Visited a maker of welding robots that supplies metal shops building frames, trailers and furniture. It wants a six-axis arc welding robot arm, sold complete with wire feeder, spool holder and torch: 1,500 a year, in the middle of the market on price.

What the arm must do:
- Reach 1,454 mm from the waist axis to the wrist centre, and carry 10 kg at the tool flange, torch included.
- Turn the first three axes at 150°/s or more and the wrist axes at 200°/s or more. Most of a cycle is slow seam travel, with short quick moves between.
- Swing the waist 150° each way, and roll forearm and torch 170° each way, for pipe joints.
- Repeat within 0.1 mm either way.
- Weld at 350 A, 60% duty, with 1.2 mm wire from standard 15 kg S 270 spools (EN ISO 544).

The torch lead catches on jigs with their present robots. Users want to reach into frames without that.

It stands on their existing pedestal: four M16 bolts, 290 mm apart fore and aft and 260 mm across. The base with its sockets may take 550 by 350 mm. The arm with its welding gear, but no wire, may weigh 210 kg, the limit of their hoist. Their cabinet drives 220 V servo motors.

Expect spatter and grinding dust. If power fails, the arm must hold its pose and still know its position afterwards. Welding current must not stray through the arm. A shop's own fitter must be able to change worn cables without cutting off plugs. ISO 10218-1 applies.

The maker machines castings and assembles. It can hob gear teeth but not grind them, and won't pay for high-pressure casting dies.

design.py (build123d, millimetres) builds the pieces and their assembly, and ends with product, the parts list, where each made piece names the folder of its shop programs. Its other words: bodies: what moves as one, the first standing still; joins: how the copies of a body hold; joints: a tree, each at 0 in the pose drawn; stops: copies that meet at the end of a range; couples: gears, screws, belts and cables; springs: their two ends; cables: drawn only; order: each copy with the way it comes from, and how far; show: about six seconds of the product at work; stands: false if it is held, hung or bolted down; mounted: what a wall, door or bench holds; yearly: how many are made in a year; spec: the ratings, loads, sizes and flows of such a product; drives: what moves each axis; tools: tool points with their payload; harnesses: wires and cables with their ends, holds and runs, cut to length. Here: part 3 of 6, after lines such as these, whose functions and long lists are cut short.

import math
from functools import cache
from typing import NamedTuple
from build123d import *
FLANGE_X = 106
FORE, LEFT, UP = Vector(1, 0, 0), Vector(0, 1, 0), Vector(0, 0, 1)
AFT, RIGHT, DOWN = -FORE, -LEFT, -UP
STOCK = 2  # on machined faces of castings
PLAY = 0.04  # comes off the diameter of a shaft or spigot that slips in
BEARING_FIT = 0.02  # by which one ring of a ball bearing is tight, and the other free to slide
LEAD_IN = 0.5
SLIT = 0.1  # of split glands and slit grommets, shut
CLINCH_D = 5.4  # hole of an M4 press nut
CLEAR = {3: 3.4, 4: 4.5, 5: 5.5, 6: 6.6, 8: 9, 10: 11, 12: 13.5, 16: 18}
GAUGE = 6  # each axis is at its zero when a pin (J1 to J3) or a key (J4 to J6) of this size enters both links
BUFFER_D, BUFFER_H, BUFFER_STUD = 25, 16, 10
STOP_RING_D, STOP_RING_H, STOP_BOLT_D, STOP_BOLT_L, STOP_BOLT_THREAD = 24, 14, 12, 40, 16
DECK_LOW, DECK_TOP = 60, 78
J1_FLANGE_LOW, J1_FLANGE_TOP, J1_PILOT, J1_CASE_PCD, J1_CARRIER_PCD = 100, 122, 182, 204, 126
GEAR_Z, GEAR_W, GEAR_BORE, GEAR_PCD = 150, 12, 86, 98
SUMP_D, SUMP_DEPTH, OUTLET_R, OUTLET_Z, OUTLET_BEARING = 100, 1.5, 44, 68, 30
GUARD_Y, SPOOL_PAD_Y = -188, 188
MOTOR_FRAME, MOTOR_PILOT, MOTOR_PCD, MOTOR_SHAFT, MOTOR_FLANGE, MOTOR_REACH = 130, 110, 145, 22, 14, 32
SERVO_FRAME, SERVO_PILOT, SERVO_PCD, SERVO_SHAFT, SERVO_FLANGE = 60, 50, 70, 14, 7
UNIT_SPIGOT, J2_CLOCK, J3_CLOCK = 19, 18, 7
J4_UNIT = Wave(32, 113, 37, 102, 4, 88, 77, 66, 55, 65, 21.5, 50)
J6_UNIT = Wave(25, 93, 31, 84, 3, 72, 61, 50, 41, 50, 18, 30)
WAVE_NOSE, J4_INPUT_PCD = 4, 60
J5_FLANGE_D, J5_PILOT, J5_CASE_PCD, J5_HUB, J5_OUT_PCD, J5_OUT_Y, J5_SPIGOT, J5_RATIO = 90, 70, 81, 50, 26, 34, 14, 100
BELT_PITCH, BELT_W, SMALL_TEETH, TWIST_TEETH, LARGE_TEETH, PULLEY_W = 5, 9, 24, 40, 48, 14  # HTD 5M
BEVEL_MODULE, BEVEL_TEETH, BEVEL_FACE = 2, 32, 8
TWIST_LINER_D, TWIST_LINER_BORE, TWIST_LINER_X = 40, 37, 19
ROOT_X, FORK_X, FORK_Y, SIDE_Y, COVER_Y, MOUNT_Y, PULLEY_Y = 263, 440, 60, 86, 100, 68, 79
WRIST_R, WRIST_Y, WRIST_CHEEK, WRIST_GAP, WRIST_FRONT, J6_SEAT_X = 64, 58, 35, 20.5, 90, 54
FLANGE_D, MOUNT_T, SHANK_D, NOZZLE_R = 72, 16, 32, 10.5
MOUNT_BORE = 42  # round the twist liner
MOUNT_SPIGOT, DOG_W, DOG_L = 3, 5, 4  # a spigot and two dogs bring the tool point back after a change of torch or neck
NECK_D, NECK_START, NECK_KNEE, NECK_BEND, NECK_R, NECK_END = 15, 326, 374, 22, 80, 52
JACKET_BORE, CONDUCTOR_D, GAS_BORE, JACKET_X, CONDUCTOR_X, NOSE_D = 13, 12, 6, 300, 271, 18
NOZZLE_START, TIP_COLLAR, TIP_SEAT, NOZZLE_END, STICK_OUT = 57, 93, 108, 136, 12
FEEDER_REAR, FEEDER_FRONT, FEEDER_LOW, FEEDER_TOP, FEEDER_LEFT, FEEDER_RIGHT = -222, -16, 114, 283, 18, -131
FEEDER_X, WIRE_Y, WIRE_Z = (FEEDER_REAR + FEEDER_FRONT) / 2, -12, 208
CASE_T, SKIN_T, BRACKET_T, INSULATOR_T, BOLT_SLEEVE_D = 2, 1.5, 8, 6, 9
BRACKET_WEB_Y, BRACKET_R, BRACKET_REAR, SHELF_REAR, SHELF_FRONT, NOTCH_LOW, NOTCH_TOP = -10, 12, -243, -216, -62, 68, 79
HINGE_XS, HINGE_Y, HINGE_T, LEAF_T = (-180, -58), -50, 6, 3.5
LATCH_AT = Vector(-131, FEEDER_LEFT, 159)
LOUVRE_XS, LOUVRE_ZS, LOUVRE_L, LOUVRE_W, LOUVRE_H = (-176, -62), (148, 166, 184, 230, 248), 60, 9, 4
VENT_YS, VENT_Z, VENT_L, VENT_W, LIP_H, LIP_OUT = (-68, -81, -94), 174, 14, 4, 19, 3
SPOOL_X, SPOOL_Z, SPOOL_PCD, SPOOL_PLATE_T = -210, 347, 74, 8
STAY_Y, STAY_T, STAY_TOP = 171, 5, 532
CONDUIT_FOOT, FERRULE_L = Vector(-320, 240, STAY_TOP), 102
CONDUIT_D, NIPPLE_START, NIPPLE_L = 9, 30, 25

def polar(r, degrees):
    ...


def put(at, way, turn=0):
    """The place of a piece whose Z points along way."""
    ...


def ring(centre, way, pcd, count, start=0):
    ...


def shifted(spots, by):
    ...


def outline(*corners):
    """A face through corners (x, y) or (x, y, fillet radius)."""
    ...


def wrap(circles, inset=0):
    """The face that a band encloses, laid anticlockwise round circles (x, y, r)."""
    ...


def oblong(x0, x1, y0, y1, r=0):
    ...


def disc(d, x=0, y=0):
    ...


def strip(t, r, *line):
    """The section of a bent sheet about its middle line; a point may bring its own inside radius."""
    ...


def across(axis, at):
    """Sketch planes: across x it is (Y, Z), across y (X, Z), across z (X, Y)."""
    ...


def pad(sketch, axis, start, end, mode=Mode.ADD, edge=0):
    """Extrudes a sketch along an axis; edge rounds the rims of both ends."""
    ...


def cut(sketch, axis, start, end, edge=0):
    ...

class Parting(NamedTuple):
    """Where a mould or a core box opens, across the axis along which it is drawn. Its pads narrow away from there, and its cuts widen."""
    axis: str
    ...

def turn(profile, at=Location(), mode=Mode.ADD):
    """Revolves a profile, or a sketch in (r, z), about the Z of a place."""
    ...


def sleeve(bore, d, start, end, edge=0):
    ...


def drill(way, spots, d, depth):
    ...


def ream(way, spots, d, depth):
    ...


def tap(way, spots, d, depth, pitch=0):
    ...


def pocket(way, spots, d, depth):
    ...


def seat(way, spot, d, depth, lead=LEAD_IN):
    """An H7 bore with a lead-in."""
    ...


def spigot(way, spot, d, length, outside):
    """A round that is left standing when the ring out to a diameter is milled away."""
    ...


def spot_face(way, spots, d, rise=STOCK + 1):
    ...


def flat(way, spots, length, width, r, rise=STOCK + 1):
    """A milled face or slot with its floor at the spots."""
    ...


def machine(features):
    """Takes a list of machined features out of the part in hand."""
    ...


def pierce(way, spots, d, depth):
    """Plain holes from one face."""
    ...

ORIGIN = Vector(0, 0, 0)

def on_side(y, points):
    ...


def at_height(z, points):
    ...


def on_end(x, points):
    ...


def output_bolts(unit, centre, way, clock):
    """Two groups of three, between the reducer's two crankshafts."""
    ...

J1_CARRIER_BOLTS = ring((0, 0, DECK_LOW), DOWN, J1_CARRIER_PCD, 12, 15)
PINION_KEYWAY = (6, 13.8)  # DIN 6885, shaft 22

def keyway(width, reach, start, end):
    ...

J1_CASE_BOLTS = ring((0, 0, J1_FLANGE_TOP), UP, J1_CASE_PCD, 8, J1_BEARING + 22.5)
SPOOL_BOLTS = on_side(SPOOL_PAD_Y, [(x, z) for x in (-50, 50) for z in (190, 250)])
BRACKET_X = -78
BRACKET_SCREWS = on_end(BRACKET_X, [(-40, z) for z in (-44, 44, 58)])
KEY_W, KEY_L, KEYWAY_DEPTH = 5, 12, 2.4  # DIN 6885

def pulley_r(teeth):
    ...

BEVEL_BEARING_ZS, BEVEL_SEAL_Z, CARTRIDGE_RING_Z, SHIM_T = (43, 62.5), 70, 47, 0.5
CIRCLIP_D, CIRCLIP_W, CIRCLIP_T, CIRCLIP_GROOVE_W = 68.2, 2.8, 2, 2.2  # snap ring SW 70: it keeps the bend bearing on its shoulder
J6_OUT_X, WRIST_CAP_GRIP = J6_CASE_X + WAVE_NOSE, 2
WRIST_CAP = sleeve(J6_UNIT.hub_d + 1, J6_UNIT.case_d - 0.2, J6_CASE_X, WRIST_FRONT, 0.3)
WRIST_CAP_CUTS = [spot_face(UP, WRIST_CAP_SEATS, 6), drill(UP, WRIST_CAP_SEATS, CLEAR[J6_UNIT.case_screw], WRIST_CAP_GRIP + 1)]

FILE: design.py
def make_wrist_cap():
    with BuildPart() as part:
        turn(WRIST_CAP)
        machine(WRIST_CAP_CUTS)
    return part.part


# A hollow tool face, of no standard: pilot 48 H7, six M4 and a 4 mm dowel on a circle of 58
TOOL_PILOT, TOOL_PCD, TOOL_RECESS, FLANGE_BORE = 48, 58, 4, TWIST_LINER_D + 0.2
WRIST_SEAL = (TWIST_LINER_D, 47, 4)  # it sits in the flange and runs on the twist liner
WRIST_SEAL_X = FLANGE_X - TOOL_RECESS - WRIST_SEAL[2]
TOOL_FLANGE = [(FLANGE_BORE / 2, J6_OUT_X - 3, LEAD_IN), ((J6_UNIT.pilot - PLAY) / 2, J6_OUT_X - 3, LEAD_IN), ((J6_UNIT.pilot - PLAY) / 2, J6_OUT_X), (FLANGE_D / 2, J6_OUT_X, LEAD_IN),
               (FLANGE_D / 2, FLANGE_X, 1), (TOOL_PILOT / 2, FLANGE_X, 0.3), (TOOL_PILOT / 2, FLANGE_X - TOOL_RECESS + LEAD_IN), (WRIST_SEAL[1] / 2, FLANGE_X - TOOL_RECESS),
               (WRIST_SEAL[1] / 2, WRIST_SEAL_X), (FLANGE_BORE / 2, WRIST_SEAL_X)]
J6_OUT_SCREWS = ring((0, 0, J6_OUT_X + 11), UP, J6_UNIT.output_pcd, 8, 22.5)
TOOL_DOWEL = Vector(TOOL_PCD / 2, 0, FLANGE_X)
TOOL_FLANGE_CUTS = [spot_face(UP, J6_OUT_SCREWS, 7.5, FLANGE_X - J6_OUT_SCREWS[0].Z), drill(UP, J6_OUT_SCREWS, CLEAR[4], 12), ream(UP, [TOOL_DOWEL], 4, 6),
                    tap(UP, at_height(FLANGE_X, [polar(TOOL_PCD / 2, a) for a in (45, 90, 135, 225, 270, 315)]), 4, 10),
                    flat(UP, [(0, FLANGE_D / 2 + 3, WRIST_FRONT + 2)], GAUGE, 13, GAUGE / 2, 14)]


def make_tool_flange():
    with BuildPart() as part:
        turn(TOOL_FLANGE)
        machine(TOOL_FLANGE_CUTS)
    return part.part


# ================================================================ torch
CLAMP_START, CLAMP_END = 186, 216
MOUNT_SCREWS = ring((FLANGE_X, 0, 0), FORE, TOOL_PCD, 4, 45)
PINCH_AT = Vector((CLAMP_START + CLAMP_END) / 2, -8, 21.5)
TORCH_MOUNT_CUTS = [
    spot_face(AFT, [(FLANGE_X - MOUNT_SPIGOT, 0, 0)], FLANGE_D + 8),
    spigot(AFT, (FLANGE_X - MOUNT_SPIGOT, 0, 0), TOOL_PILOT - 2 * PLAY, MOUNT_SPIGOT, FLANGE_D + 2),
    pocket(AFT, [(FLANGE_X - MOUNT_SPIGOT, 0, 0)], MOUNT_BORE, MOUNT_SPIGOT + MOUNT_T + 2),
    drill(AFT, MOUNT_SCREWS, CLEAR[4], MOUNT_T + 2),
    ream(AFT, [(FLANGE_X, TOOL_DOWEL.X, 0)], 4.05, 7),
    spot_face(FORE, [(CLAMP_END, 0, 0)], 66),
    seat(FORE, (CLAMP_END, 0, 0), SHANK_D, CLAMP_END - CLAMP_START + 1),
    flat(FORE, [(CLAMP_END - DOG_L - 0.5, 19.5, 0)], 14, DOG_W, DOG_W / 2, DOG_L + 0.5),
    spot_face(FORE, shifted(MOUNT_SCREWS, FORE * MOUNT_T), 9),
    spot_face(RIGHT, [PINCH_AT], 10, 12),
    drill(RIGHT, [PINCH_AT], CLEAR[5], 8),
    tap(RIGHT, [PINCH_AT + LEFT * 8], 5, 18),
    flat(UP, [(PINCH_AT.X, 0, 15)], 40, 3, 1.5, 14),
]


MOUNT_MOULD = Parting("y", 0)


@cache
def torch_mount_outside():
    with BuildPart() as part:
        MOUNT_MOULD.pad(disc(FLANGE_D), "x", FLANGE_X - MOUNT_SPIGOT - STOCK - 0.5, FLANGE_X + MOUNT_T + 1.5, edge=2)
        MOUNT_MOULD.pad(outline((110, -29), (110, -35), (117, -42, 4), (200, -42, 6), (214, -22), (214, -12), (188, -12), (188, -29, 4)), "y", -14, 14)
        MOUNT_MOULD.pad(disc(46) + outline((-14, 10), (14, 10), (14, 28, 2), (0, 28.3), (-14, 28, 2)), "x", CLAMP_START, CLAMP_END + STOCK + 0.5)
    return part.part


def torch_mount_room():
    """Both bores, as their core leaves them."""
    wide, narrow = MOUNT_BORE / 2 - STOCK, SHANK_D / 2 - STOCK
    with BuildPart() as part:
        turn([(0, 74), (wide - 1, 75), (wide, 98), (wide, 128), (narrow, 180), (narrow, 222), (narrow - 1, 243), (0, 244)], put(ORIGIN, FORE))
    return part.part


def make_torch_mount():
    with BuildPart() as part:
        add(torch_mount_outside())
        add(torch_mount_room(), mode=Mode.SUBTRACT)
        machine(TORCH_MOUNT_CUTS)
    return part.part


# A cross slit parts its two ears: one draws it shut on the torch body's nose, the other on the neck's jacket.
NECK_CLAMP_BOX = ((NECK_START - 13, -12, -18), (NECK_START + 13, 12, 12))
NECK_SCREWS = on_side(-12, [(NECK_START - 7, -13), (NECK_START + 7, -13)])
NECK_CLAMP_CUTS = [ream(AFT, [(NECK_START - 13, 0, 0)], NECK_D, 27), seat(AFT, (NECK_START - 13, 0, 0), NOSE_D, 13.5, 0), drill(RIGHT, NECK_SCREWS, CLEAR[4], 12),
                   tap(RIGHT, shifted(NECK_SCREWS, LEFT * 12), 4, 13.5), flat(DOWN, [(NECK_START, 0, -7)], 34, 3, 1.5, 11), flat(DOWN, [(NECK_START, 0, -4)], 3, 32, 1.5, 14)]


def make_neck_clamp():
    (x0, y0, z0), (x1, y1, z1) = NECK_CLAMP_BOX
    with BuildPart() as part:
        pad(oblong(y0, y1, z0, z1), "x", x0, x1)
        machine(NECK_CLAMP_CUTS)
    return part.part


NECK_WAY = on_side(0, [polar(1, -NECK_BEND)])[0]
NECK_THREAD = tap(NECK_WAY, [FORE * NECK_KNEE + NECK_WAY * NECK_END], 10, 15, 1)
NECK_RING_X, JACKET_END = CONDUCTOR_X + 4, NECK_END - 4

# The tip holder's collar clamps the insulator on the neck's end, and the nozzle screws on to the insulator.
TIP_HOLDER = [(2.5, NECK_END - 12), (5, NECK_END - 12, 0.7), (5, NECK_END - 2), (4.3, NECK_END - 2), (4.3, NECK_END), (5.5, NECK_END), (5.5, TIP_COLLAR),
              (6.5, TIP_COLLAR), (6.5, TIP_SEAT, 0.5), (2.5, TIP_SEAT)]
TIP_HOLDER_THREAD = (10, 1, NECK_END - 12, NECK_END - 2)  # diameter, pitch, start, end
GAS_HOLE = drill(FORE, [(6.5, 0, TIP_COLLAR + 3)], 2.5, 14)
TIP_HOLDER_CUTS = [tap(UP, [(0, 0, TIP_SEAT)], 6, 9), GAS_HOLE, *(flat(way, [way * 5.5 + UP * (TIP_SEAT - 2)], 24, 10, 4, 2) for way in (FORE, AFT))]  # spanner 11
INSULATOR = [(NECK_D / 2 + 0.1, NECK_END - 6, 0.3), (NOZZLE_R, NECK_END - 6, 1), (NOZZLE_R, NOZZLE_START), (8.3, NOZZLE_START), (8.3, NOZZLE_START + 2), (9, NOZZLE_START + 2),
             (9, TIP_COLLAR, 0.7), (5.55, TIP_COLLAR), (5.55, NECK_END), (JACKET_BORE / 2 + 0.05, NECK_END), (JACKET_BORE / 2 + 0.05, JACKET_END),
             (NECK_D / 2 + 0.1, JACKET_END)]
INSULATOR_THREAD = (18, 1, TIP_COLLAR, NOZZLE_START + 2)
NOZZLE = [(8.5, NOZZLE_START), (NOZZLE_R, NOZZLE_START), *((NOZZLE_R - r, NOZZLE_END - back + z) for back in (36, 30) for r, z in ((0, 0), (0.4, 0), (0.4, 2), (0, 2))),
          (NOZZLE_R, NOZZLE_END - 22), (8, NOZZLE_END), (6.5, NOZZLE_END), (6.5, NOZZLE_END - 20), (8.5, NOZZLE_END - 20)]
NOZZLE_THREAD = tap(DOWN, [(0, 0, NOZZLE_START)], 18, 38, 1)


def make_tip_holder():
    with BuildPart() as part:
        turn(TIP_HOLDER)
        machine(TIP_HOLDER_CUTS)
    return part.part


def make_gas_nozzle():
    with BuildPart() as part:
        turn(NOZZLE)
        machine([NOZZLE_THREAD])
    return part.part


# ================================================================ wire feeder
SHELF_Z = FEEDER_LOW - INSULATOR_T
FEEDER_BOLTS = at_height(SHELF_Z - BRACKET_T, [(x, y) for x in (FEEDER_X - 45, FEEDER_X + 15) for y in (-44, -74)])
HOOD_SCREWS = at_height(FEEDER_TOP - SKIN_T, [(x, -100) for x in (FEEDER_REAR + 12, FEEDER_FRONT - 12)])
LIP_SCREWS = at_height(FEEDER_LOW, [(x, -105) for x in (FEEDER_REAR + 12, FEEDER_X)])
FRONT_SCREWS = at_height(FEEDER_LOW, [(FEEDER_FRONT - 13, y) for y in (-78, -14)])
FEEDER_INLET = Vector(FEEDER_REAR, WIRE_Y, WIRE_Z)
FEEDER_OUTLET, BUNDLE_INLET, SENSOR_SOCKET = on_end(FEEDER_FRONT, [(WIRE_Y, WIRE_Z), (-108, 156), (-64, 258)])
INLET_AT, INLET_HOLES, INLET_FLANGE, INLET_RISE = put(BUNDLE_INLET, FORE, -50), at_height(0, [(-21, 14), (21, 14)]), 3, 15
INLET_SCREWS = [(INLET_AT * Pos(p)).position for p in INLET_HOLES]
SPARE_SCREWS = on_end(FEEDER_REAR, [(-111, 186), (-111, 160), (-24, 186), (-24, 147)])  # for the user's hose clips
FEEDER_SOCKETS = on_end(FEEDER_REAR, [(-64, 231), (-106, 231)])
SENSE_STUD, GAS_PORT = on_end(FEEDER_REAR, [(-68, 138), (-104, 142)])

WINDOW_SCREWS = on_side(FEEDER_LEFT, [(LATCH_AT.X + x, z) for x in (-70, 70) for z in (164, 238)])
LID_HINGE_SCREWS, HOOD_HINGE_SCREWS = (at_height(FEEDER_TOP - SKIN_T, [(x + s, HINGE_Y + y) for x in HINGE_XS for s in (-8, 8)]) for y in (11, -11))


BRACKET_HOLES = [drill(FORE, BRACKET_SCREWS, CLEAR[6], BRACKET_T), drill(UP, shifted(FEEDER_BOLTS, UP * BRACKET_T), CLEAR[6], BRACKET_T),
                 drill(LEFT, on_side(BRACKET_WEB_Y + BRACKET_T / 2, [(-78 - 43 * k, 87) for k in range(4)]), 4, BRACKET_T)]  # the last are for cable ties


def feeder_bracket_blank():
    top, front, notch_r = SHELF_Z - BRACKET_T / 2, BRACKET_X - BRACKET_T / 2, (NOTCH_TOP - NOTCH_LOW) / 2
    brow, heel = SHELF_Z - BRACKET_T - BRACKET_R - 1, BRACKET_X - BRACKET_T - BRACKET_R - 1
    relief = SHELF_REAR - BRACKET_T  # the reliefs reach past the bends
    with BuildPart() as part:
        with BuildSketch(across("y", BRACKET_WEB_Y + BRACKET_T / 2)):
            with BuildLine():
                Polyline((BRACKET_REAR, 69), (BRACKET_REAR, top), (relief, top), (relief, brow), (SHELF_FRONT, brow), (SHELF_FRONT, 84), (-80, NOTCH_TOP), (heel, NOTCH_TOP))
                ThreePointArc((heel, NOTCH_TOP), (heel - notch_r, NOTCH_LOW + notch_r), (heel, NOTCH_LOW))
                Polyline((heel, NOTCH_LOW), (heel, -54), (-104, -54))
                ThreePointArc((-104, -54), (-152, 37), (BRACKET_REAR, 69))
            make_face()
        extrude(amount=BRACKET_T)
        pad(strip(BRACKET_T, BRACKET_R, (BRACKET_WEB_Y, brow), (BRACKET_WEB_Y, top), (-90, top)), "x", SHELF_REAR, SHELF_FRONT)
        pad(strip(BRACKET_T, BRACKET_R, (heel, BRACKET_WEB_Y), (front, BRACKET_WEB_Y), (front, -51)), "z", -54, NOTCH_LOW)
    return part.part


def make_feeder_bracket():
    with BuildPart() as part:
        add(feeder_bracket_blank())
        machine(BRACKET_HOLES)
    return part.part


def make_feeder_insulator():
    """The feeder holds no mains. It stands insulated, so that welding current can't return through the robot's bearings."""
    with BuildPart() as part:
        pad(oblong(-214, -36, -85, -18, 4), "z", SHELF_Z, FEEDER_LOW)
        pierce(DOWN, FEEDER_BOLTS, BOLT_SLEEVE_D + 0.4, 20)
    return part.part


def end_wall(x, inward):
    """An end of the feeder, with the tab that the hood is screwed to."""
    top, left, right = FEEDER_TOP - SKIN_T, FEEDER_LEFT - SKIN_T, FEEDER_RIGHT + 2
    pad(outline((-113, 122), (0, 122), (left, 138), (left, 265), (0, top - 0.5), (-76, top - 0.5), (-76, top - 7), (-122, top - 7), (right, top - 10), (right, 138)),
        "x", x - CASE_T / 2, x + CASE_T / 2)
    pad(strip(CASE_T, 2, (x, top - 10), (x, top - CASE_T / 2), (x + 18 * inward, top - CASE_T / 2)), "y", -120, -80)
    pierce(UP, HOOD_SCREWS, CLINCH_D, CASE_T)


def make_feeder_front():
    front, low = FEEDER_FRONT - CASE_T / 2, FEEDER_LOW + 1.5 * CASE_T
    with BuildPart() as part:
        pad(strip(CASE_T, 2, (front - 20, low), (front, low), (front, 124)), "y", -113, -2)
        end_wall(front, -1)
        pierce(FORE, [FEEDER_OUTLET], 20.5, CASE_T)
        pierce(FORE, [SENSOR_SOCKET], 8.3, CASE_T)
        pierce(FORE, INLET_SCREWS, CLINCH_D, CASE_T)
        extrude(INLET_AT * oblong(-13, 13, -12, 32, 8), CASE_T, dir=AFT, mode=Mode.SUBTRACT)
        pierce(DOWN, FRONT_SCREWS, CLINCH_D, 2 * CASE_T)
    return part.part


def make_feeder_case():
    rear, low, left = FEEDER_REAR + CASE_T / 2, FEEDER_LOW + CASE_T / 2, FEEDER_LEFT - SKIN_T
    with BuildPart() as part:
        pad(strip(CASE_T, 2, (rear, 124), (rear, low), (FEEDER_FRONT, low)), "y", -113, 0)
        end_wall(rear, 1)
        pad(strip(CASE_T, 2, (-5, low), (2, low), (left - CASE_T / 2, low + 13.5), (left - CASE_T / 2, 144)), "x", FEEDER_REAR + 7, FEEDER_FRONT - 7)  # sill
        pierce(DOWN, FEEDER_BOLTS, BOLT_SLEEVE_D + 0.4, 20)
        pierce(AFT, [*FEEDER_SOCKETS, FEEDER_INLET], 20.5, CASE_T)
        pierce(AFT, [SENSE_STUD, GAS_PORT], 12.5, CASE_T)
        pierce(AFT, SPARE_SCREWS, CLINCH_D, CASE_T)
        with BuildSketch(across("x", FEEDER_REAR)):
            with Locations(*((y, VENT_Z) for y in VENT_YS)):
                SlotOverall(VENT_L, VENT_W, rotation=90)
        extrude(amount=CASE_T, mode=Mode.SUBTRACT)
        pierce(DOWN, FRONT_SCREWS, CLEAR[4], CASE_T)
        pierce(DOWN, LIP_SCREWS, CLINCH_D, CASE_T)
    return part.part


def louvre(x, z, y):
    """The hood of one louvre, which opens downward, on the plane y."""
    half, low, high = LOUVRE_L / 2, z - LOUVRE_W / 2, z + LOUVRE_W / 2
    with BuildPart(mode=Mode.PRIVATE) as hood:
        pad(outline((x - half, y), (x - half + LOUVRE_H, y - LOUVRE_H), (x + half - LOUVRE_H, y - LOUVRE_H), (x + half, y)), "z", low, high)
        pad(outline((y - LOUVRE_H, low), (y, low), (y, high)), "x", x - half, x + half, Mode.INTERSECT)
    return hood.part


def hood_shell():
    top, side, low = FEEDER_TOP - SKIN_T / 2, FEEDER_RIGHT + SKIN_T / 2, FEEDER_LOW - SKIN_T / 2
    slope = (RIGHT + DOWN).normalized()
    with BuildPart() as part:
        pad(strip(SKIN_T, 2, (HINGE_Y - 1, top), (side, top), (side, low + 16), (side + 16, low), (-87, low)), "x", FEEDER_REAR, FEEDER_FRONT)
        pad(strip(SKIN_T, 2, (FEEDER_REAR - LIP_OUT, top - LIP_H), (FEEDER_REAR - LIP_OUT, top), (FEEDER_X, top)), "y", FEEDER_RIGHT + 6, HINGE_Y - 1)
        pierce(slope, [Vector(x, side + 8, low + 8) + slope * SKIN_T for x in (FEEDER_REAR + 24, FEEDER_FRONT - 30)], CLEAR[4], 2 * SKIN_T)  # drains
        pierce(DOWN, HOOD_SCREWS, CLEAR[4], SKIN_T)
        pierce(DOWN, HOOD_HINGE_SCREWS, CLINCH_D, SKIN_T)
        pierce(UP, LIP_SCREWS, CLEAR[4], SKIN_T)
    return part.part


def make_feeder_hood():
    with BuildPart() as part:
        add(hood_shell())
        for y, mode in ((FEEDER_RIGHT, Mode.ADD), (FEEDER_RIGHT + SKIN_T, Mode.SUBTRACT)):
            add([louvre(x, z, y) for x in LOUVRE_XS for z in LOUVRE_ZS], mode=mode)
    return part.part


def make_feeder_lid():
    top, side, x = FEEDER_TOP - SKIN_T / 2, FEEDER_LEFT - SKIN_T / 2, LATCH_AT.X
    with BuildPart() as part:
        pad(strip(SKIN_T, 2, (HINGE_Y + 1, top), (side - 16, top), (side, top - 16), (side, 131)), "x", FEEDER_REAR, FEEDER_FRONT)
        pad(strip(SKIN_T, 2, (FEEDER_REAR - LIP_OUT, top - LIP_H), (FEEDER_REAR - LIP_OUT, top), (FEEDER_FRONT + LIP_OUT, top), (FEEDER_FRONT + LIP_OUT, top - LIP_H)), "y", HINGE_Y + 1, -6)
        cut(oblong(x - 65, x + 65, 164, 234, 4) - disc(42, x, LATCH_AT.Z), "y", 10, 20)
        pierce(LEFT, [LATCH_AT], 16.3, SKIN_T)
        pierce(LEFT, WINDOW_SCREWS, CLEAR[3], SKIN_T)
        pierce(DOWN, LID_HINGE_SCREWS, CLINCH_D, SKIN_T)
    return part.part


WINDOW_T = 3


def make_feeder_window():
    x, y = LATCH_AT.X, FEEDER_LEFT - SKIN_T
    with BuildPart() as part:
        pad(oblong(x - 77, x + 77, 157, 245, 4) - disc(34, x, LATCH_AT.Z), "y", y - WINDOW_T, y)
        pierce(LEFT, WINDOW_SCREWS, 4, 6)
    return part.part


# It keeps the live wire off the frame; a set screw holds the nipple that is crimped on the conduit's end
FERRULE = [(3, -16), (10, -16, 1), (10, -3), (8.8, -3), (8.8, 0), (13, 0), (13, 6), (8.5, FERRULE_L), (CONDUIT_D / 2 + 0.1, FERRULE_L),
           (CONDUIT_D / 2 + 0.1, NIPPLE_START), (3, NIPPLE_START)]
FERRULE_THREAD, NIPPLE_GRUB_Z = (20, 1.5, -16, -3), NIPPLE_START + 10
FERRULE_GRUB = tap(FORE, [(11.6, 0, NIPPLE_GRUB_Z)], 5, 9)


def make_conduit_ferrule():
    with BuildPart() as part:
        turn(FERRULE)
        machine([FERRULE_GRUB])
    return part.part


# ================================================================ spool holder; z counts from the bracket's outer face
SPOOL_AT = put((SPOOL_X, SPOOL_PAD_Y + SPOOL_PLATE_T, SPOOL_Z), LEFT)
SPINDLE_HOLES = ring(ORIGIN, UP, SPOOL_PCD, 3, 74)
SPINDLE_BOLTS = [(SPOOL_AT * Pos(p)).position for p in SPINDLE_HOLES]
DISH_R, DISH_T, DRUM_R, DRUM_H, DRUM_T, BRIM_T = 163, 3, 144, 116, 2.6, 2.6
DISH_HOLES = at_height(0, [polar(155, a) for a in (35, 61)])
DISH_SCREWS = [(SPOOL_AT * Pos(p)).position for p in DISH_HOLES]
SPOOL_R, SPOOL_BORE, SPOOL_START, SPOOL_END, DRIVE_PIN = 135, 50.5, 6, 106, Vector(44.5, 0, 1)
SPINDLE_PILOT, SPINDLE_BACK = 50, STAY_Y + STAY_T - SPOOL_PAD_Y - SPOOL_PLATE_T
DRAG_WIRE, DRAG_D, DRAG_START, DRAG_FITTED, DRAG_FREE = 3, 27, 48, 26, 36
DRAG_END, DRAG_WASHER_T, LOCK_NUT_H, FRICTION_T, SPINDLE_FLAT = DRAG_START + DRAG_FITTED, 3, 14.4, 2, 8.5
KNOB_START, KNOB_COLLAR, HUB_END = DRAG_END + DRAG_WASHER_T + LOCK_NUT_H, 40, SPOOL_END - 2
SPOOL_BRACKET_CUTS = [tap(LEFT, SPINDLE_BOLTS, 8, SPOOL_PLATE_T + 2), tap(LEFT, DISH_SCREWS, 5, SPOOL_PLATE_T + 2)]


def make_spool_bracket():
    with BuildPart() as part:
        pad(outline((68, 172, 14), (68, 268, 14), (-62, 268, 30), (-212, 418, 30), (-281, 349, 30), (-134, 172, 30)), "y", SPOOL_PAD_Y, SPOOL_PAD_Y + SPOOL_PLATE_T)
        pierce(RIGHT, SPOOL_BOLTS, CLEAR[10], SPOOL_PLATE_T)
        pierce(LEFT, [SPOOL_AT.position], SPINDLE_PILOT + 0.6, SPOOL_PLATE_T)
        machine(SPOOL_BRACKET_CUTS)
    return part.part


def make_conduit_stay():
    y, top = STAY_Y + STAY_T / 2, STAY_TOP - STAY_T / 2
    with BuildPart() as part:
        pad(outline((-357, 510), (-357, 426, 5), (-212, 281, 12), (-142, 351, 12), (-260, 469, 5), (-260, 510)), "y", STAY_Y, STAY_Y + STAY_T)
        pad(strip(STAY_T, 5, (y, 505), (y, top), (262, top)), "x", -357, -260)
        pierce(LEFT, SPINDLE_BOLTS, CLEAR[8], 30)
        pierce(UP, [CONDUIT_FOOT], 20.5, STAY_T)
    return part.part


def make_spool_guard():
    with BuildPart() as part:
        pad(disc(2 * DISH_R) - disc(108), "z", 0, DISH_T)
        pierce(DOWN, DISH_HOLES, 6, DISH_T)
    return part.part


SPINDLE_FLANGE = [(12.5, SPINDLE_BACK), (46, SPINDLE_BACK, LEAD_IN), (46, -SPOOL_PLATE_T, LEAD_IN), (SPINDLE_PILOT / 2, -SPOOL_PLATE_T),
                  (SPINDLE_PILOT / 2, DRIVE_PIN.Z, LEAD_IN), (10, DRIVE_PIN.Z), (10, SPINDLE_BACK + 4, LEAD_IN), (12.5, SPINDLE_BACK + 4)]
SPINDLE = [(0, SPINDLE_BACK + 0.2), (12, SPINDLE_BACK + 0.2, LEAD_IN), (12, SPINDLE_BACK + 4), (10.025, SPINDLE_BACK + 4), (10.025, 0),
           (9.9, DRIVE_PIN.Z), (9.9, DRAG_END, LEAD_IN), (6, DRAG_END), (6, KNOB_START + 24, 1.2), (0, KNOB_START + 24)]
SPINDLE_THREAD = (12, 1.75, KNOB_START + 24, DRAG_END + 3)
SPINDLE_FLANGE_CUTS = [drill(DOWN, shifted(SPINDLE_HOLES, UP * SPINDLE_BACK), CLEAR[8], 13)]
SPINDLE_CUTS = [flat(FORE, [(SPINDLE_FLAT, 0, DRAG_START + 14)], 30, 36, 6, 2)]
SPOOL_HUB = [(10, DRIVE_PIN.Z, LEAD_IN), (52, DRIVE_PIN.Z), (52, SPOOL_START, LEAD_IN), (25, SPOOL_START), (25, HUB_END, 2), (20, HUB_END, 1),
             (20, DRAG_START - FRICTION_T), (10, DRAG_START - FRICTION_T)]
SPOOL_HUB_CUTS, HUB_THREAD = [ream(DOWN, [DRIVE_PIN], 8, 7)], (42, 2, HUB_END, HUB_END - 16)
# The hub nut clamps the spool on the hub and turns with both.
HUB_NUT = [(14, HUB_END - 14, LEAD_IN), (21, HUB_END - 14, 1.5), (21, SPOOL_END - 3), (19.5, SPOOL_END - 3), (19.5, SPOOL_END), (37, SPOOL_END), (37, SPOOL_END + 6, 1),
           (14, SPOOL_END + 6, LEAD_IN)]
HUB_NUT_THREAD, HUB_NUT_CUTS = (*HUB_THREAD[:2], HUB_END - 14, SPOOL_END - 3), [pocket(UP, ring((0, 0, SPOOL_END + 6), UP, 80, 6), 16, 6.5)]
# The knob stands still: it is tightened against the drag nut, presses the cover on the guard, and touches nothing that turns.
SPOOL_KNOB = [(0, KNOB_START), (12, KNOB_START, 1), (12, DRUM_H - 3), (KNOB_COLLAR / 2, DRUM_H - 3, LEAD_IN), (KNOB_COLLAR / 2, DRUM_H + PLAY),
              (37, DRUM_H + PLAY), (37, SPOOL_END + 20, 3), (0, SPOOL_END + 20)]
SPOOL_KNOB_CUTS = [tap(DOWN, [(0, 0, KNOB_START)], 12, 26)]


def make_spindle_flange():
    with BuildPart() as part:
        turn(SPINDLE_FLANGE)
        machine(SPINDLE_FLANGE_CUTS)
    return part.part


def make_spool_spindle():
    with BuildPart() as part:
        turn(SPINDLE)
        machine(SPINDLE_CUTS)
    return part.part


def make_spool_hub():
    with BuildPart() as part:
        turn(SPOOL_HUB)
        machine(SPOOL_HUB_CUTS)
        pierce(UP, [(0, 0, HUB_END)], HUB_THREAD[0], HUB_END - HUB_THREAD[3])
    return part.part


def make_hub_nut():
    with BuildPart() as part:
        turn(HUB_NUT)
        machine(HUB_NUT_CUTS)
    return part.part


def make_friction_washer():  # its flat takes the brake's torque to the spindle, past spring and nut
    with BuildPart() as part:
        pad(disc(36) - (disc(20.1) & oblong(-11, SPINDLE_FLAT + 0.15, -11, 11)), "z", 0, FRICTION_T)
    return part.part


def make_drag_spring():
    with BuildPart() as part:
        turn(sleeve(DRAG_D - 2 * DRAG_WIRE, DRAG_D, 0, DRAG_FITTED))
    return part.part


def make_spool_knob():
    with BuildPart() as part:
        turn(SPOOL_KNOB)
        machine(SPOOL_KNOB_CUTS)
    return part.part


def drum(inset):
    top, side = DRUM_H - inset, DRUM_R - 0.77 * inset  # forming draws the side thinner than the top
    return outline((0, DISH_T), (side + 3, DISH_T), (side - 2, top, 7 - inset), (0, top))


# The heads of the guard's screws stand in holes of the brim, and keep the window at the wire.
SPOOL_COVER_CUTS = [pocket(DOWN, [(0, 0, DRUM_H - DRUM_T - 1)], KNOB_COLLAR + 1, DRUM_T + 1.5), pocket(DOWN, shifted(DISH_HOLES, UP * DISH_T), 12, 5),
                    flat(RIGHT, [(-108, -74, 30)], 36, 76, 10, 66)]


def make_spool_cover():
    with BuildPart() as part:
        turn(drum(0))
        turn(outline((0, DISH_T), (DISH_R, DISH_T), (DISH_R, DISH_T + BRIM_T), (DRUM_R + 2.8, DISH_T + BRIM_T, 1.5), (DRUM_R + 2, 12), (0, 12)))
        turn(drum(DRUM_T), mode=Mode.SUBTRACT)
        machine(SPOOL_COVER_CUTS)
    return part.part


# ================================================================ bought: fasteners, bearings, seals
CAP_HEAD = {3: (5.5, 2.5), 4: (7, 3), 5: (8.5, 4), 6: (10, 5), 8: (13, 6), 10: (16, 8), 12: (18, 10)}  # head, key
BUTTON_HEAD = {3: (5.7, 2), 4: (7.6, 2.5), 5: (9.5, 3)}
CAP, BUTTON, GRUB = "ISO4762", "ISO7380", "ISO4026"


def hexagon(flats):
    return outline(*(polar(flats / math.sqrt(3), a) for a in range(0, 360, 60)))


@cache
def make_screw(standard, d, length):
    head, key = {CAP: CAP_HEAD, BUTTON: BUTTON_HEAD, GRUB: {d: (d, d / 2)}}[standard][d]
    height = {CAP: d, BUTTON: 0.55 * d, GRUB: 0}[standard]
    top = {CAP: [(head / 2, 0), (head / 2, d, d / 10)], GRUB: [],
           BUTTON: [(head / 2, 0), (head / 2, 0.15 * height), (0.45 * head, 0.4 * height), (0.22 * head, height)]}[standard]
    with BuildPart() as part:
        turn([(0, -length), (d / 2, -length, 0.4), (d / 2, 0), *top, (0, height)])
        cut(hexagon(key), "z", height - 0.45 * d, height)
    return part.part


def screw_heads(way, spots, d, sunk=0):
    """The button heads that show on the bought unit in hand."""
    if sunk:
        pierce(way, spots, BUTTON_HEAD[d][0] + 1.4, sunk)
    add([put(p, way) * make_screw(BUTTON, d, 1.5) for p in shifted(spots, -way * sunk)])


@cache
def make_nut(d, flats, height):
    with BuildPart() as part:
        pad(hexagon(flats) - disc(d), "z", 0, height)
    return part.part


def make_shoulder_screw():
    with BuildPart() as part:
        turn([(0, -STOP_BOLT_L - STOP_BOLT_THREAD), (5, -STOP_BOLT_L - STOP_BOLT_THREAD, 0.8), (5, -STOP_BOLT_L), ((STOP_BOLT_D - PLAY) / 2, -STOP_BOLT_L),
              ((STOP_BOLT_D - PLAY) / 2, 0), (9, 0), (9, 9, 0.8), (0, 9)])
        cut(hexagon(6), "z", 4, 9)
    return part.part


def make_stud_buffer():
    with BuildPart() as part:
        turn([(0, -BUFFER_STUD), (4, -BUFFER_STUD, LEAD_IN), (4, 0), (BUFFER_D / 2, 0), (BUFFER_D / 2, BUFFER_H, 2), (0, BUFFER_H)])
    return part.part


def make_lock_nut():
    with BuildPart() as part:
        add(make_nut(12, 18, 10.8))
        turn(sleeve(12, 17, 10.8, LOCK_NUT_H))
    return part.part


@cache
def make_press_nut():
    with BuildPart() as part:
        turn([(2, -0.9), (CLINCH_D / 2, -0.9), (CLINCH_D / 2, 0), (3.95, 0), (3.95, 2), (2, 2)])
    return part.part


@cache
def make_ring(bore, d, width):
    """Washers, sleeves, lip seals, pins and buffer rings."""
    with BuildPart() as part:
        turn(sleeve(bore, d, 0, width, 0.3))
    return part.part


def make_shim(bore, d, width):
    with BuildPart() as part:
        turn(sleeve(bore, d, 0, width))
    return part.part


def make_circlip():
    with BuildPart() as part:
        turn(sleeve(CIRCLIP_D, CIRCLIP_D + 2 * CIRCLIP_W, 0, CIRCLIP_T))
        cut(oblong(0, CIRCLIP_D, -3, 3), "z", 0, CIRCLIP_T)
    return part.part


def raceway(bore, d, width, gap=0):
    r, ball = bore / 2 + 0.16 * (d - bore) + gap, 0.1 * (d - bore)
    return [(r, 0), *((r + rise, width / 2 + side * (ball + gap)) for rise, side in ((0, -1), (ball, -1), (ball, 1), (0, 1))), (r, width)]


@cache
def make_inner_ring(bore, d, width):
    with BuildPart() as part:
        turn([(bore / 2, 0, 0.3), *raceway(bore, d, width), (bore / 2, width, 0.3)])
    return part.part


@cache
def make_outer_ring(bore, d, width):
    with BuildPart() as part:
        turn([(d / 2, 0, 0.3), (d / 2, width, 0.3), *raceway(bore, d, width, 0.05)[::-1]])
    return part.part


def make_o_ring(bore, cord):
    with BuildPart() as part:
        Torus((bore + cord) / 2, cord / 2)
    return part.part


def make_key():
    with BuildPart() as part:
        pad(oblong(-KEY_W / 2, KEY_W / 2, -KEY_L / 2, KEY_L / 2, KEY_W / 2), "x", 0, KEY_W)
    return part.part


def o_ring_groove(d, z):
    """For a cord of 2 on a spigot."""
    turn(sleeve(d - 3.2, d + 1, z - 1.3, z + 1.3), mode=Mode.SUBTRACT)


# ================================================================ bought: servo motors; the shaft points to +Z, the leads leave on +X
POWER_OUTLET, BRAKE_OUTLET, ENCODER_OUTLET = (106, 64), (80, 54), (60, 20)  # out from the axis; back from the flange, from the cap, from the cap


@cache
def make_motor(length):
    half, body_end = MOTOR_FRAME / 2, 46 - length
    with BuildPart() as part:
        with BuildSketch(Plane.XY.offset(body_end)):
            Rectangle(MOTOR_FRAME - 2, MOTOR_FRAME - 2)
            with GridLocations(MOTOR_FRAME, MOTOR_FRAME, 2, 2):
                RectangleRounded(52, 52, 14, mode=Mode.SUBTRACT)
            with PolarLocations(half, 3, 90, 270):
                with GridLocations(1, 11, 1, 5):
                    Rectangle(8, 4, mode=Mode.SUBTRACT)
        extrude(amount=-body_end)
        pad(oblong(-half, half, -half, half, 16), "z", -MOTOR_FLANGE, 0)
        turn([(0, -length), (38, -length, 3), (38, 24 - length), (48, 24 - length, 1), (48, 35 - length), (60, 35 - length, 2), (60, body_end), (0, body_end)])
        turn(sleeve(0, MOTOR_PILOT - PLAY, -1, 5, LEAD_IN))
        o_ring_groove(MOTOR_PILOT, 2.4)
        pad(oblong(60, 90, -24, 24, 4), "z", -POWER_OUTLET[1] - 22, 22 - POWER_OUTLET[1], edge=2)
        pad(oblong(20, 50, -11, 11, 3), "z", 8 - length, 36 - length)
        cut(Pos(0, -POWER_OUTLET[1]) * (oblong(-25, 25, -23, 23) - oblong(-23.4, 23.4, -21.4, 21.4, 2)), "x", 83, 83.8)  # the seam of the terminal box's lid
        for pcd, z, d in ((86, 24 - length, 3), (108, 35 - length, 4)):  # encoder cap, brake cover
            screw_heads(DOWN, ring(UP * z, DOWN, pcd, 4, 45), d)
        pierce(UP, ring(ORIGIN, UP, MOTOR_PCD, 4, 45), CLEAR[8], MOTOR_FLANGE)
        turn([(0, 4 - length), (30, 4 - length), (30, 30 - length), (10.05, 30 - length), (10.05, 42 - length), (45, 42 - length), (45, 64 - length),
              (36.5, 64 - length), (36.5, -14), (12.55, -14), (12.55, 5), (0, 5)], mode=Mode.SUBTRACT)
    return part.part


SHAFT_END_THREAD = tap(UP, [(0, 0, MOTOR_REACH)], 6, 16)


@cache
def make_motor_rotor(length):
    with BuildPart() as part:
        turn([(0, 10 - length), (4.5, 10 - length), (4.5, 31 - length), (10, 31 - length), (10, 64.5 - length), (36, 64.5 - length), (36, -14.1),
              (12.5, -14.1), (12.5, 6), (MOTOR_SHAFT / 2, 6), (MOTOR_SHAFT / 2, MOTOR_REACH, LEAD_IN), (0, MOTOR_REACH)])
        pad(oblong(8, 13.5, -3, 3), "z", 9, MOTOR_REACH - 2)
        machine([SHAFT_END_THREAD])
    return part.part


def motor_outlets(length):
    return [Vector(POWER_OUTLET[0], 0, -POWER_OUTLET[1]), *(Vector(x, 0, z - length) for x, z in (BRAKE_OUTLET, ENCODER_OUTLET))]


@cache
def make_gland(bore, flats, height):
    with BuildPart() as part:
        pad(hexagon(flats), "z", 0, 3)
        turn([(0, 0), (flats / 2 - 1, 0), (flats / 2 - 1, height, 1.5), (0, height)])
        pad(hexagon(flats - 1), "z", height / 2, height - 2)
        cut(disc(bore), "z", height - 0.5, height)
    return part.part


def make_split_gland(bores, flats, height, thread, reach):
    """Its two halves snap together round leads that already have their plugs; bores are (diameter, place across)."""
    body = make_gland(1, flats, height)
    with BuildPart() as part:
        add(body)
        pad(disc(thread), "z", -reach, height)
        for d, x in bores:
            cut(disc(d, x), "z", -reach, height)
        cut(oblong(1 - thread / 2, flats, -SLIT / 2, SLIT / 2), "z", -reach, height)
    return part.part


SERVO_PLUG_H, ANGLED_EXIT, STRAIGHT_EXIT = 12, Vector(16, 0, 6.5), Vector(0, 0, 14)


@cache
def make_servo(length):
    half = SERVO_FRAME / 2
    with BuildPart() as part:
        with BuildSketch(Plane.XY.offset(-length)):
            Rectangle(SERVO_FRAME, SERVO_FRAME)
            with GridLocations(SERVO_FRAME, SERVO_FRAME, 2, 2):
                RectangleRounded(21, 21, 5, mode=Mode.SUBTRACT)
        extrude(amount=length)
        pad(oblong(-half, half, -half, half, 5), "z", -SERVO_FLANGE, 0)
        turn(sleeve(0, SERVO_PILOT - PLAY, -1, 3, LEAD_IN))
        pierce(UP, ring(ORIGIN, UP, SERVO_PCD, 4, 45), CLEAR[5], SERVO_FLANGE)
        turn([*((r, z - length) for r, z in ((0, 3), (18, 3), (18, 17), (4.05, 17), (4.05, 23), (22, 23), (22, 41), (16.4, 41))),
              (16.4, -10), (8.55, -10), (8.55, 3), (0, 3)], mode=Mode.SUBTRACT)
    return part.part


@cache
def make_servo_rotor(length):
    with BuildPart() as part:
        turn([(0, 6 - length), (4, 6 - length), (4, 41.5 - length), (16, 41.5 - length), (16, -10.1), (8.5, -10.1), (8.5, 11), (SERVO_SHAFT / 2, 11), (SERVO_SHAFT / 2, 25, LEAD_IN), (0, 25)])
        pad(oblong(4, 9, -KEY_W / 2, KEY_W / 2), "z", 12, 24)
    return part.part


@cache
def make_sealed_plug(angled=True):
    with BuildPart() as part:
        pad(oblong(-10, 10, -7.5, 7.5, 2), "z", 0, SERVO_PLUG_H if angled else 9)
        turn(sleeve(0, 10, -8, 0, 1), put(ANGLED_EXIT, FORE) if angled else Pos(STRAIGHT_EXIT))
    return part.part


# ================================================================ bought: reducers
J1_CARRIER_THREADS = tap(DOWN, shifted(J1_CARRIER_BOLTS, UP * (DECK_TOP - DECK_LOW)), 10, 20)


def make_waist_case():
    with BuildPart() as part:
        turn([(78.05, 84), (J1_PILOT / 2, 84, 1), (J1_PILOT / 2, J1_FLANGE_LOW), (111, J1_FLANGE_LOW, 1), (111, J1_FLANGE_TOP, 1), (J1_PILOT / 2 - PLAY, J1_FLANGE_TOP),
              (J1_PILOT / 2 - PLAY, 134, 1), (78.05, 134), (78.05, 122.1), (85, 122.1), (85, 97.9), (78.05, 97.9)])
        o_ring_groove(J1_PILOT, 128)
        pierce(UP, J1_CASE_BOLTS, CLEAR[10], J1_FLANGE_TOP - J1_FLANGE_LOW)
    return part.part


def make_waist_carrier():
    with BuildPart() as part:
        turn([(31, DECK_TOP), (78 - PLAY / 2, DECK_TOP, LEAD_IN), (78 - PLAY / 2, 98), (84.5, 98), (84.5, 122), (78, 122), (78, 140, 1), (36.05, 140), (36.05, 120.1), (40, 120.1), (40, 110), (31, 110)])
        machine([J1_CARRIER_THREADS])
        pierce(DOWN, ring((0, 0, DECK_TOP), UP, 2 * OUTLET_R, 3, 90), 6, 62)  # grease passes along its three crankshafts
    return part.part


SUN_THREADS = tap(UP, ring((0, 0, GEAR_Z), UP, GEAR_PCD, 6), 5, 9.5)


def make_waist_sun():
    with BuildPart() as part:
        turn([(32, 110.1), (39.9, 110.1), (39.9, 120), (36, 120), (36, 140.5), (55, 140.5), (55, GEAR_Z), ((GEAR_BORE - PLAY) / 2, GEAR_Z), ((GEAR_BORE - PLAY) / 2, GEAR_Z + 10, LEAD_IN),
              (39 - BEARING_FIT / 2, GEAR_Z + 10), (39 - BEARING_FIT / 2, GEAR_Z), (35, GEAR_Z), (35, 146), (32, 146)])
        machine([SUN_THREADS])
    return part.part


def make_reducer_case(unit):
    r, bore, end = (unit.pilot - PLAY) / 2, unit.output_d / 2 + 0.05, unit.length - 7
    with BuildPart() as part:
        turn([(bore, -UNIT_SPIGOT), (r, -UNIT_SPIGOT, 1), (r, 0), (unit.flange_d / 2, 0, LEAD_IN), (unit.flange_d / 2, unit.flange_t, LEAD_IN), (r, unit.flange_t),
              (r, end, 1), (bore, end), (bore, unit.flange_t + 0.1), (r - 4, unit.flange_t + 0.1), (r - 4, -0.1), (bore, -0.1)])
        o_ring_groove(unit.pilot, -6)
        pierce(DOWN, ring(ORIGIN, UP, unit.case_pcd, 16, 11.25), CLEAR[unit.case_bolt], unit.flange_t)
    return part.part


def carrier_threads(unit):
    return tap(UP, output_bolts(unit, (0, 0, unit.length), UP, 0), unit.output_bolt, 20)


def make_reducer_carrier(unit):
    r = (unit.output_d - PLAY) / 2
    with BuildPart() as part:
        turn([(19, 1 - UNIT_SPIGOT), (r, 1 - UNIT_SPIGOT), (r, 0), (unit.pilot / 2 - 4.5, 0), (unit.pilot / 2 - 4.5, unit.flange_t), (r, unit.flange_t),
              (r, unit.length, LEAD_IN), (13, unit.length), (13, 8), (19, 8)])
        o_ring_groove(unit.output_d, unit.length - 2.4)
        machine([carrier_threads(unit)])
    return part.part


def make_input_gear():
    """It sits on the motor's shaft; z counts from the motor's flange."""
    with BuildPart() as part:
        turn([(MOTOR_SHAFT / 2, 6), (18, 6), (18, 41), (12, 41), (12, 78), (6, 78), (6, 44), (3.3, 44), (3.3, MOTOR_REACH + 1), (MOTOR_SHAFT / 2, MOTOR_REACH + 1)])
        keyway(*PINION_KEYWAY, 0, MOTOR_REACH)
    return part.part


def wave_threads(unit):
    return tap(UP, ring((0, 0, unit.case_t + WAVE_NOSE), UP, unit.output_pcd, 8, 22.5), 4, 10.5)


def make_wave_case(unit):
    r, hub, shaft, race = (unit.case_d - PLAY) / 2, unit.hub_d / 2 + 0.05, unit.input_d / 2 + 0.05, unit.case_t - 6
    with BuildPart() as part:
        turn([(shaft, 0), (r, 0, LEAD_IN), (r, unit.case_t, LEAD_IN), (hub, unit.case_t), (hub, race + 2.55), (hub + 2, race + 2.55), (hub + 2, race - 2.55),
              (hub, race - 2.55), (hub, 8), (shaft, 8)])
        pierce(DOWN, ring(ORIGIN, UP, unit.case_pcd, 12, 15), CLEAR[unit.case_screw], unit.case_t)
    return part.part


def make_wave_flexspline(unit):
    r, race, face = (unit.hub_d - PLAY) / 2, unit.case_t - 6, unit.case_t + WAVE_NOSE
    with BuildPart() as part:
        turn([(r - 0.8, 9), (r, 9), (r, race - 2.5), (r + 2, race - 2.5), (r + 2, race + 2.5), (r, race + 2.5), (r, face, LEAD_IN), (unit.pilot / 2, face),
              (unit.pilot / 2, face - 3.5), (unit.bore / 2, face - 3.5), (unit.bore / 2, face - 14), (r - 0.8, face - 14)])
        machine([wave_threads(unit)])
    return part.part


def wave_generator(unit):
    r, cam, end = (unit.input_d - PLAY) / 2, unit.hub_d / 2 - 0.9, unit.case_t + WAVE_NOSE - 14.2
    return [(unit.bore / 2, -unit.input_l), (r, -unit.input_l, LEAD_IN), (r, 8.1), (cam, 8.1), (cam, end), (unit.bore / 2, end)]


J4_INPUT_THREADS = tap(DOWN, ring((0, 0, -J4_UNIT.input_l), UP, J4_INPUT_PCD, 6), 3, 7)
J6_KEY_X = J6_SEAT_X - 2 - KEY_L / 2


def make_roll_generator():
    with BuildPart() as part:
        turn(wave_generator(J4_UNIT))
        machine([J4_INPUT_THREADS])
    return part.part


def make_twist_generator():
    with BuildPart() as part:
        turn(wave_generator(J6_UNIT))
        pad(Pos(0, J6_KEY_X - J6_SEAT_X) * oblong(-KEY_W / 2, KEY_W / 2, -KEY_L / 2, KEY_L / 2, KEY_W / 2), "x", J6_UNIT.input_d / 2 - 2, J6_UNIT.input_d / 2 + 3)
    return part.part


J5_THREADS = tap(DOWN, ring((0, 0, J5_OUT_Y), UP, J5_OUT_PCD, 8, 22.5), 5, 10)


def make_bend_case():
    with BuildPart() as part:
        turn([(25.05, 37), ((J5_PILOT - PLAY) / 2, 37, LEAD_IN), ((J5_PILOT - PLAY) / 2, MOUNT_Y), (J5_FLANGE_D / 2, MOUNT_Y), (J5_FLANGE_D / 2, MOUNT_Y + 6), (9.05, MOUNT_Y + 6),
              (9.05, 68), (25.05, 68), (25.05, 46.05), (30, 46.05), (30, 39.95), (25.05, 39.95)])
        pierce(DOWN, ring((0, 0, MOUNT_Y), UP, J5_CASE_PCD, 12, 15), CLEAR[4], 6)
    return part.part


def make_bend_flexspline():
    r = (J5_HUB - PLAY) / 2
    with BuildPart() as part:
        turn([(0, J5_OUT_Y - 6), ((J5_SPIGOT - PLAY / 2) / 2, J5_OUT_Y - 6, LEAD_IN), ((J5_SPIGOT - PLAY / 2) / 2, J5_OUT_Y), (r - 3, J5_OUT_Y, LEAD_IN),
              (r - 3, J5_OUT_Y + 2.5), (r, J5_OUT_Y + 2.5), (r, 40), (29.9, 40), (29.9, 46), (r, 46), (r, 67), (24.3, 67), (24.3, 49), (0, 49)])
        machine([J5_THREADS])
    return part.part


def make_bend_generator():
    with BuildPart() as part:
        turn([(0, 49.1), (6, 49.1), (6, 58), (24.2, 58), (24.2, 67.9), (9, 67.9), (9, PULLEY_Y), (SERVO_SHAFT / 2, PULLEY_Y), (SERVO_SHAFT / 2, PULLEY_Y + PULLEY_W, LEAD_IN), (0, PULLEY_Y + PULLEY_W)])
        pad(oblong(4, 9, -KEY_W / 2, KEY_W / 2), "z", PULLEY_Y + 1, PULLEY_Y + 1 + KEY_L)
    return part.part


def mitre_gear(hub, grub):
    """A ground spiral mitre gear with its apex at the origin."""
    cone = BEVEL_MODULE * BEVEL_TEETH / math.sqrt(2)
    toe, along, out = 1 - BEVEL_FACE / cone, Vector(1, 0, 1).normalized(), Vector(1, 0, -1).normalized()
    tip, heel = along * cone + out * BEVEL_MODULE, along * cone - out * 2 * BEVEL_MODULE
    gap = [(-1.25, 0.45), (0, 0.83), (1.2, 1.44)]  # height and half width, in modules
    section = [along * cone + (out * h + LEFT * w * side) * BEVEL_MODULE for side in (1, -1) for h, w in gap[::side]]
    small, large = ([p * f for p in section] for f in (toe - 0.03, 1.02))
    flanks = [(small[k - 1], small[k], large[k], large[k - 1]) for k in range(len(section))]
    cutter = Solid(Shell([Face(Wire.make_polygon(corners)) for corners in (small, large, *flanks)]))
    with BuildPart(mode=Mode.PRIVATE) as part:
        turn([((tip.X + tip.Z) * toe - 28, 28), (tip.X * toe, tip.Z * toe), (tip.X, tip.Z), (heel.X, heel.Z), (hub[0][0], heel.Z), *hub])
        add([Rot(0, 0, 360 * (k + 0.5) / BEVEL_TEETH) * cutter for k in range(BEVEL_TEETH)], mode=Mode.SUBTRACT)
        pierce(grub.way, grub.spots, grub.d, grub.depth)
    return part.part


# Both hubs lie under the root cone, so that cutter and wheel run out freely behind the teeth.
HOLLOW_HUB_R, HOLLOW_SHOULDER = 29, J6_SEAT_X - J6_UNIT.input_l - SHIM_T
BEVEL_GRUB, HOLLOW_BEVEL_GRUB = tap(FORE, [(16, 0, 38.5)], 3, 6.6), tap(AFT, [(-HOLLOW_HUB_R, 0, 44)], 4, HOLLOW_HUB_R - J6_UNIT.input_d / 2 + 0.5)


def make_bevel_gear():
    with BuildPart() as part:
        add(mitre_gear([(16, 42), (9, 42), (9, 43 - SHIM_T), (SERVO_SHAFT / 2, 43 - SHIM_T), (SERVO_SHAFT / 2, 28)], BEVEL_GRUB))
        keyway(KEY_W, SERVO_SHAFT / 2 + KEYWAY_DEPTH, 20, 60)
    return part.part

def make_hollow_bevel_gear():
    hub_end, seat_r, bore_r = J6_SEAT_X - 1.5, J6_UNIT.input_d / 2, J6_UNIT.bore / 2
    with BuildPart() as part:
        add(mitre_gear([(HOLLOW_HUB_R, hub_end, LEAD_IN), (seat_r, hub_end, LEAD_IN), (seat_r, HOLLOW_SHOULDER, 0.4), (bore_r, HOLLOW_SHOULDER), (bore_r, 28)], HOLLOW_BEVEL_GRUB))
        cut(oblong(-KEY_W / 2, KEY_W / 2, J6_KEY_X - KEY_L / 2 - 0.5, J6_SEAT_X + 5, KEY_W / 2), "x", 0, HOLLOW_HUB_R + 1)  # the key's slot, milled through the hub
    return part.part


def make_belt(first, second, teeth):
    """Its back, on the tips of a small pulley at first and a pulley of so many teeth at second."""
    wheels = [(*first, pulley_r(SMALL_TEETH)), (*second, pulley_r(teeth))]
    with BuildPart() as part:
        pad(wrap(wheels, -1.6) - wrap(wheels), "z", (PULLEY_W - BELT_W) / 2, (PULLEY_W + BELT_W) / 2)
    return part.part


# ================================================================ bought: sockets, fittings and grommets; z = 0 is the panel's face
@cache
def make_socket_housing():
    with BuildPart() as part:
        pad(oblong(-21.5, 21.5, -56.5, 56.5, 4), "z", 0, 4)
        pad(oblong(-21.5, 21.5, -46.5, 46.5, 5), "z", 0, 29)
        for end in (-1, 1):  # locking levers
            for side in (-1, 1):
                pad(outline((end * 14, 12, 4), (end * 40, 10, 6), (end * 47, 44, 4), (end * 28, 46, 4), (end * 27, 30, 3), (end * 14, 27, 4)), "x", side * 21.5, side * 24.5)
            pad(disc(8, end * 41, 39), "x", -22, 22)
        cut(oblong(-17, 17, -42, 42, 3), "z", 0, 29)
        pierce(DOWN, at_height(0, [(x, y) for x in (-16, 16) for y in (-51.5, 51.5)]), CLEAR[4], 4)
    return part.part


def make_signal_insert():
    with BuildPart() as part:
        pad(oblong(-17, 17, -42, 42, 3), "z", -INSERT_BACK, 25)
        with Locations((0, 0, 25)):
            with GridLocations(7, 7.5, 4, 10):
                Box(3, 3, 10, mode=Mode.SUBTRACT)
    return part.part


# The power socket holds four modules. Three have 3 contacts of 40 A for the phases of J1, J2 or J3, and 4 of 10 A for two brakes;
# the fourth has 12 of 10 A for the phases of J4 to J6
INSERT_BACK, MODULE_W, MODULE_PITCH = 10, 30, 14.6
HEAVY_CONTACTS = [(x, MODULE_PITCH * (k - 1.5) - 2.5) for k in range(3) for x in (-10, 0, 10)]
LIGHT_CONTACTS = [(x, MODULE_PITCH * (k - 1.5) + y) for k, y in ((0, 4), (1, 4), (2, 4), (3, -4.5), (3, 0), (3, 4.5)) for x in (-10.5, -3.5, 3.5, 10.5)]
FRAME_EARTH = (0, 36)


def make_socket_frame():
    """It lies on the housing; the earth contacts at its ends stand higher than all others, so they make first and break last."""
    with BuildPart() as part:
        pad(oblong(-17, 17, -42, 42, 3), "z", -INSERT_BACK, 15)
        cut(oblong(-MODULE_W / 2, MODULE_W / 2, -2 * MODULE_PITCH, 2 * MODULE_PITCH), "z", -INSERT_BACK, 15)
        for side in (-1, 1):
            turn([(0, 15), (2.5, 15), (2.5, 28, 1), (0, 28)], Pos(0, side * FRAME_EARTH[1]))
    return part.part


def make_socket_insert():
    with BuildPart() as part:
        pad(oblong(-MODULE_W / 2, MODULE_W / 2, -2 * MODULE_PITCH, 2 * MODULE_PITCH), "z", -INSERT_BACK, 15)
        for d, contacts in ((4, HEAVY_CONTACTS), (1.6, LIGHT_CONTACTS)):
            with Locations(*at_height(20, contacts)):
                Cylinder(d / 2, 10)
    return part.part


@cache
def make_round_socket():
    with BuildPart() as part:
        turn([(0, -16), (10, -16), (10, 0), (18, 0), (18, 4), (15, 4), (15, 8), (17, 8), (17, 22, 2), (0, 22)])
    return part.part


TERMINAL_BACK, TERMINAL_STUD, PALM_T, LUG_D, LUG_L = 20, 18, 4.5, 18.5, 42


def make_weld_lug():
    with BuildPart() as part:
        pad(oblong(-12, 20, -12.5, 12.5, 8) - disc(10.5), "z", 0, PALM_T)
        turn([(0, 13), (LUG_D / 2, 13, 5), (LUG_D / 2, LUG_L, LEAD_IN), (0, LUG_L)], put(UP * LUG_D / 2, FORE))
    return part.part


def make_weld_terminal():
    with BuildPart() as part:
        turn([(0, -TERMINAL_BACK - TERMINAL_STUD), (5, -TERMINAL_BACK - TERMINAL_STUD, 0.8), (5, -TERMINAL_BACK), (10, -TERMINAL_BACK), (10, 0), (25, 0), (25, 18, 3), (0, 18)])
        pad(oblong(-13, 13, 16, 48, 4) - disc(10.5, 0, 36), "x", -5, 5)
    return part.part


@cache
def make_fitting(thread, reach, height):
    with BuildPart() as part:
        pad(hexagon(thread + 3), "z", 0, 6)
        turn([(2, -reach), (thread / 2, -reach), (thread / 2, 0), (thread / 2 + 1, 0), (thread / 2 + 1, height, 1), (3, height), (3, 4), (2, 4)])
        cut(disc(4), "z", 0, 6)
    return part.part


VALVE_PORT = 6


def make_gas_valve():
    with BuildPart() as part:
        pad(oblong(-12, 12, -12, 12, 2), "z", -CASE_T - 34, -CASE_T)
        pad(disc(24, 0, -19), "y", -38, -10)
        turn([(0, -CASE_T), (6, -CASE_T), (6, 20), (4, 20), (4, 30, 1), (0, 30)])  # its mounting nipple, blind
        cut(oblong(-VALVE_PORT - 2, VALVE_PORT + 2, -2, 2, 2), "z", -22, -17)
        pierce(DOWN, at_height(-CASE_T - 34, [(-VALVE_PORT, 0), (VALVE_PORT, 0)]), 3, 16)
    return part.part


@cache
def make_grommet(bore, d, depth):
    with BuildPart() as part:
        turn([(bore / 2, -depth), (d / 2, -depth, LEAD_IN), (d / 2, 0), (d / 2 + 2.5, 0), (d / 2 + 2.5, 2.5, 1), (bore / 2, 2.5)])
        if bore:
            cut(oblong(0, d, -SLIT / 2, SLIT / 2), "z", -depth, 2.5)
    return part.part
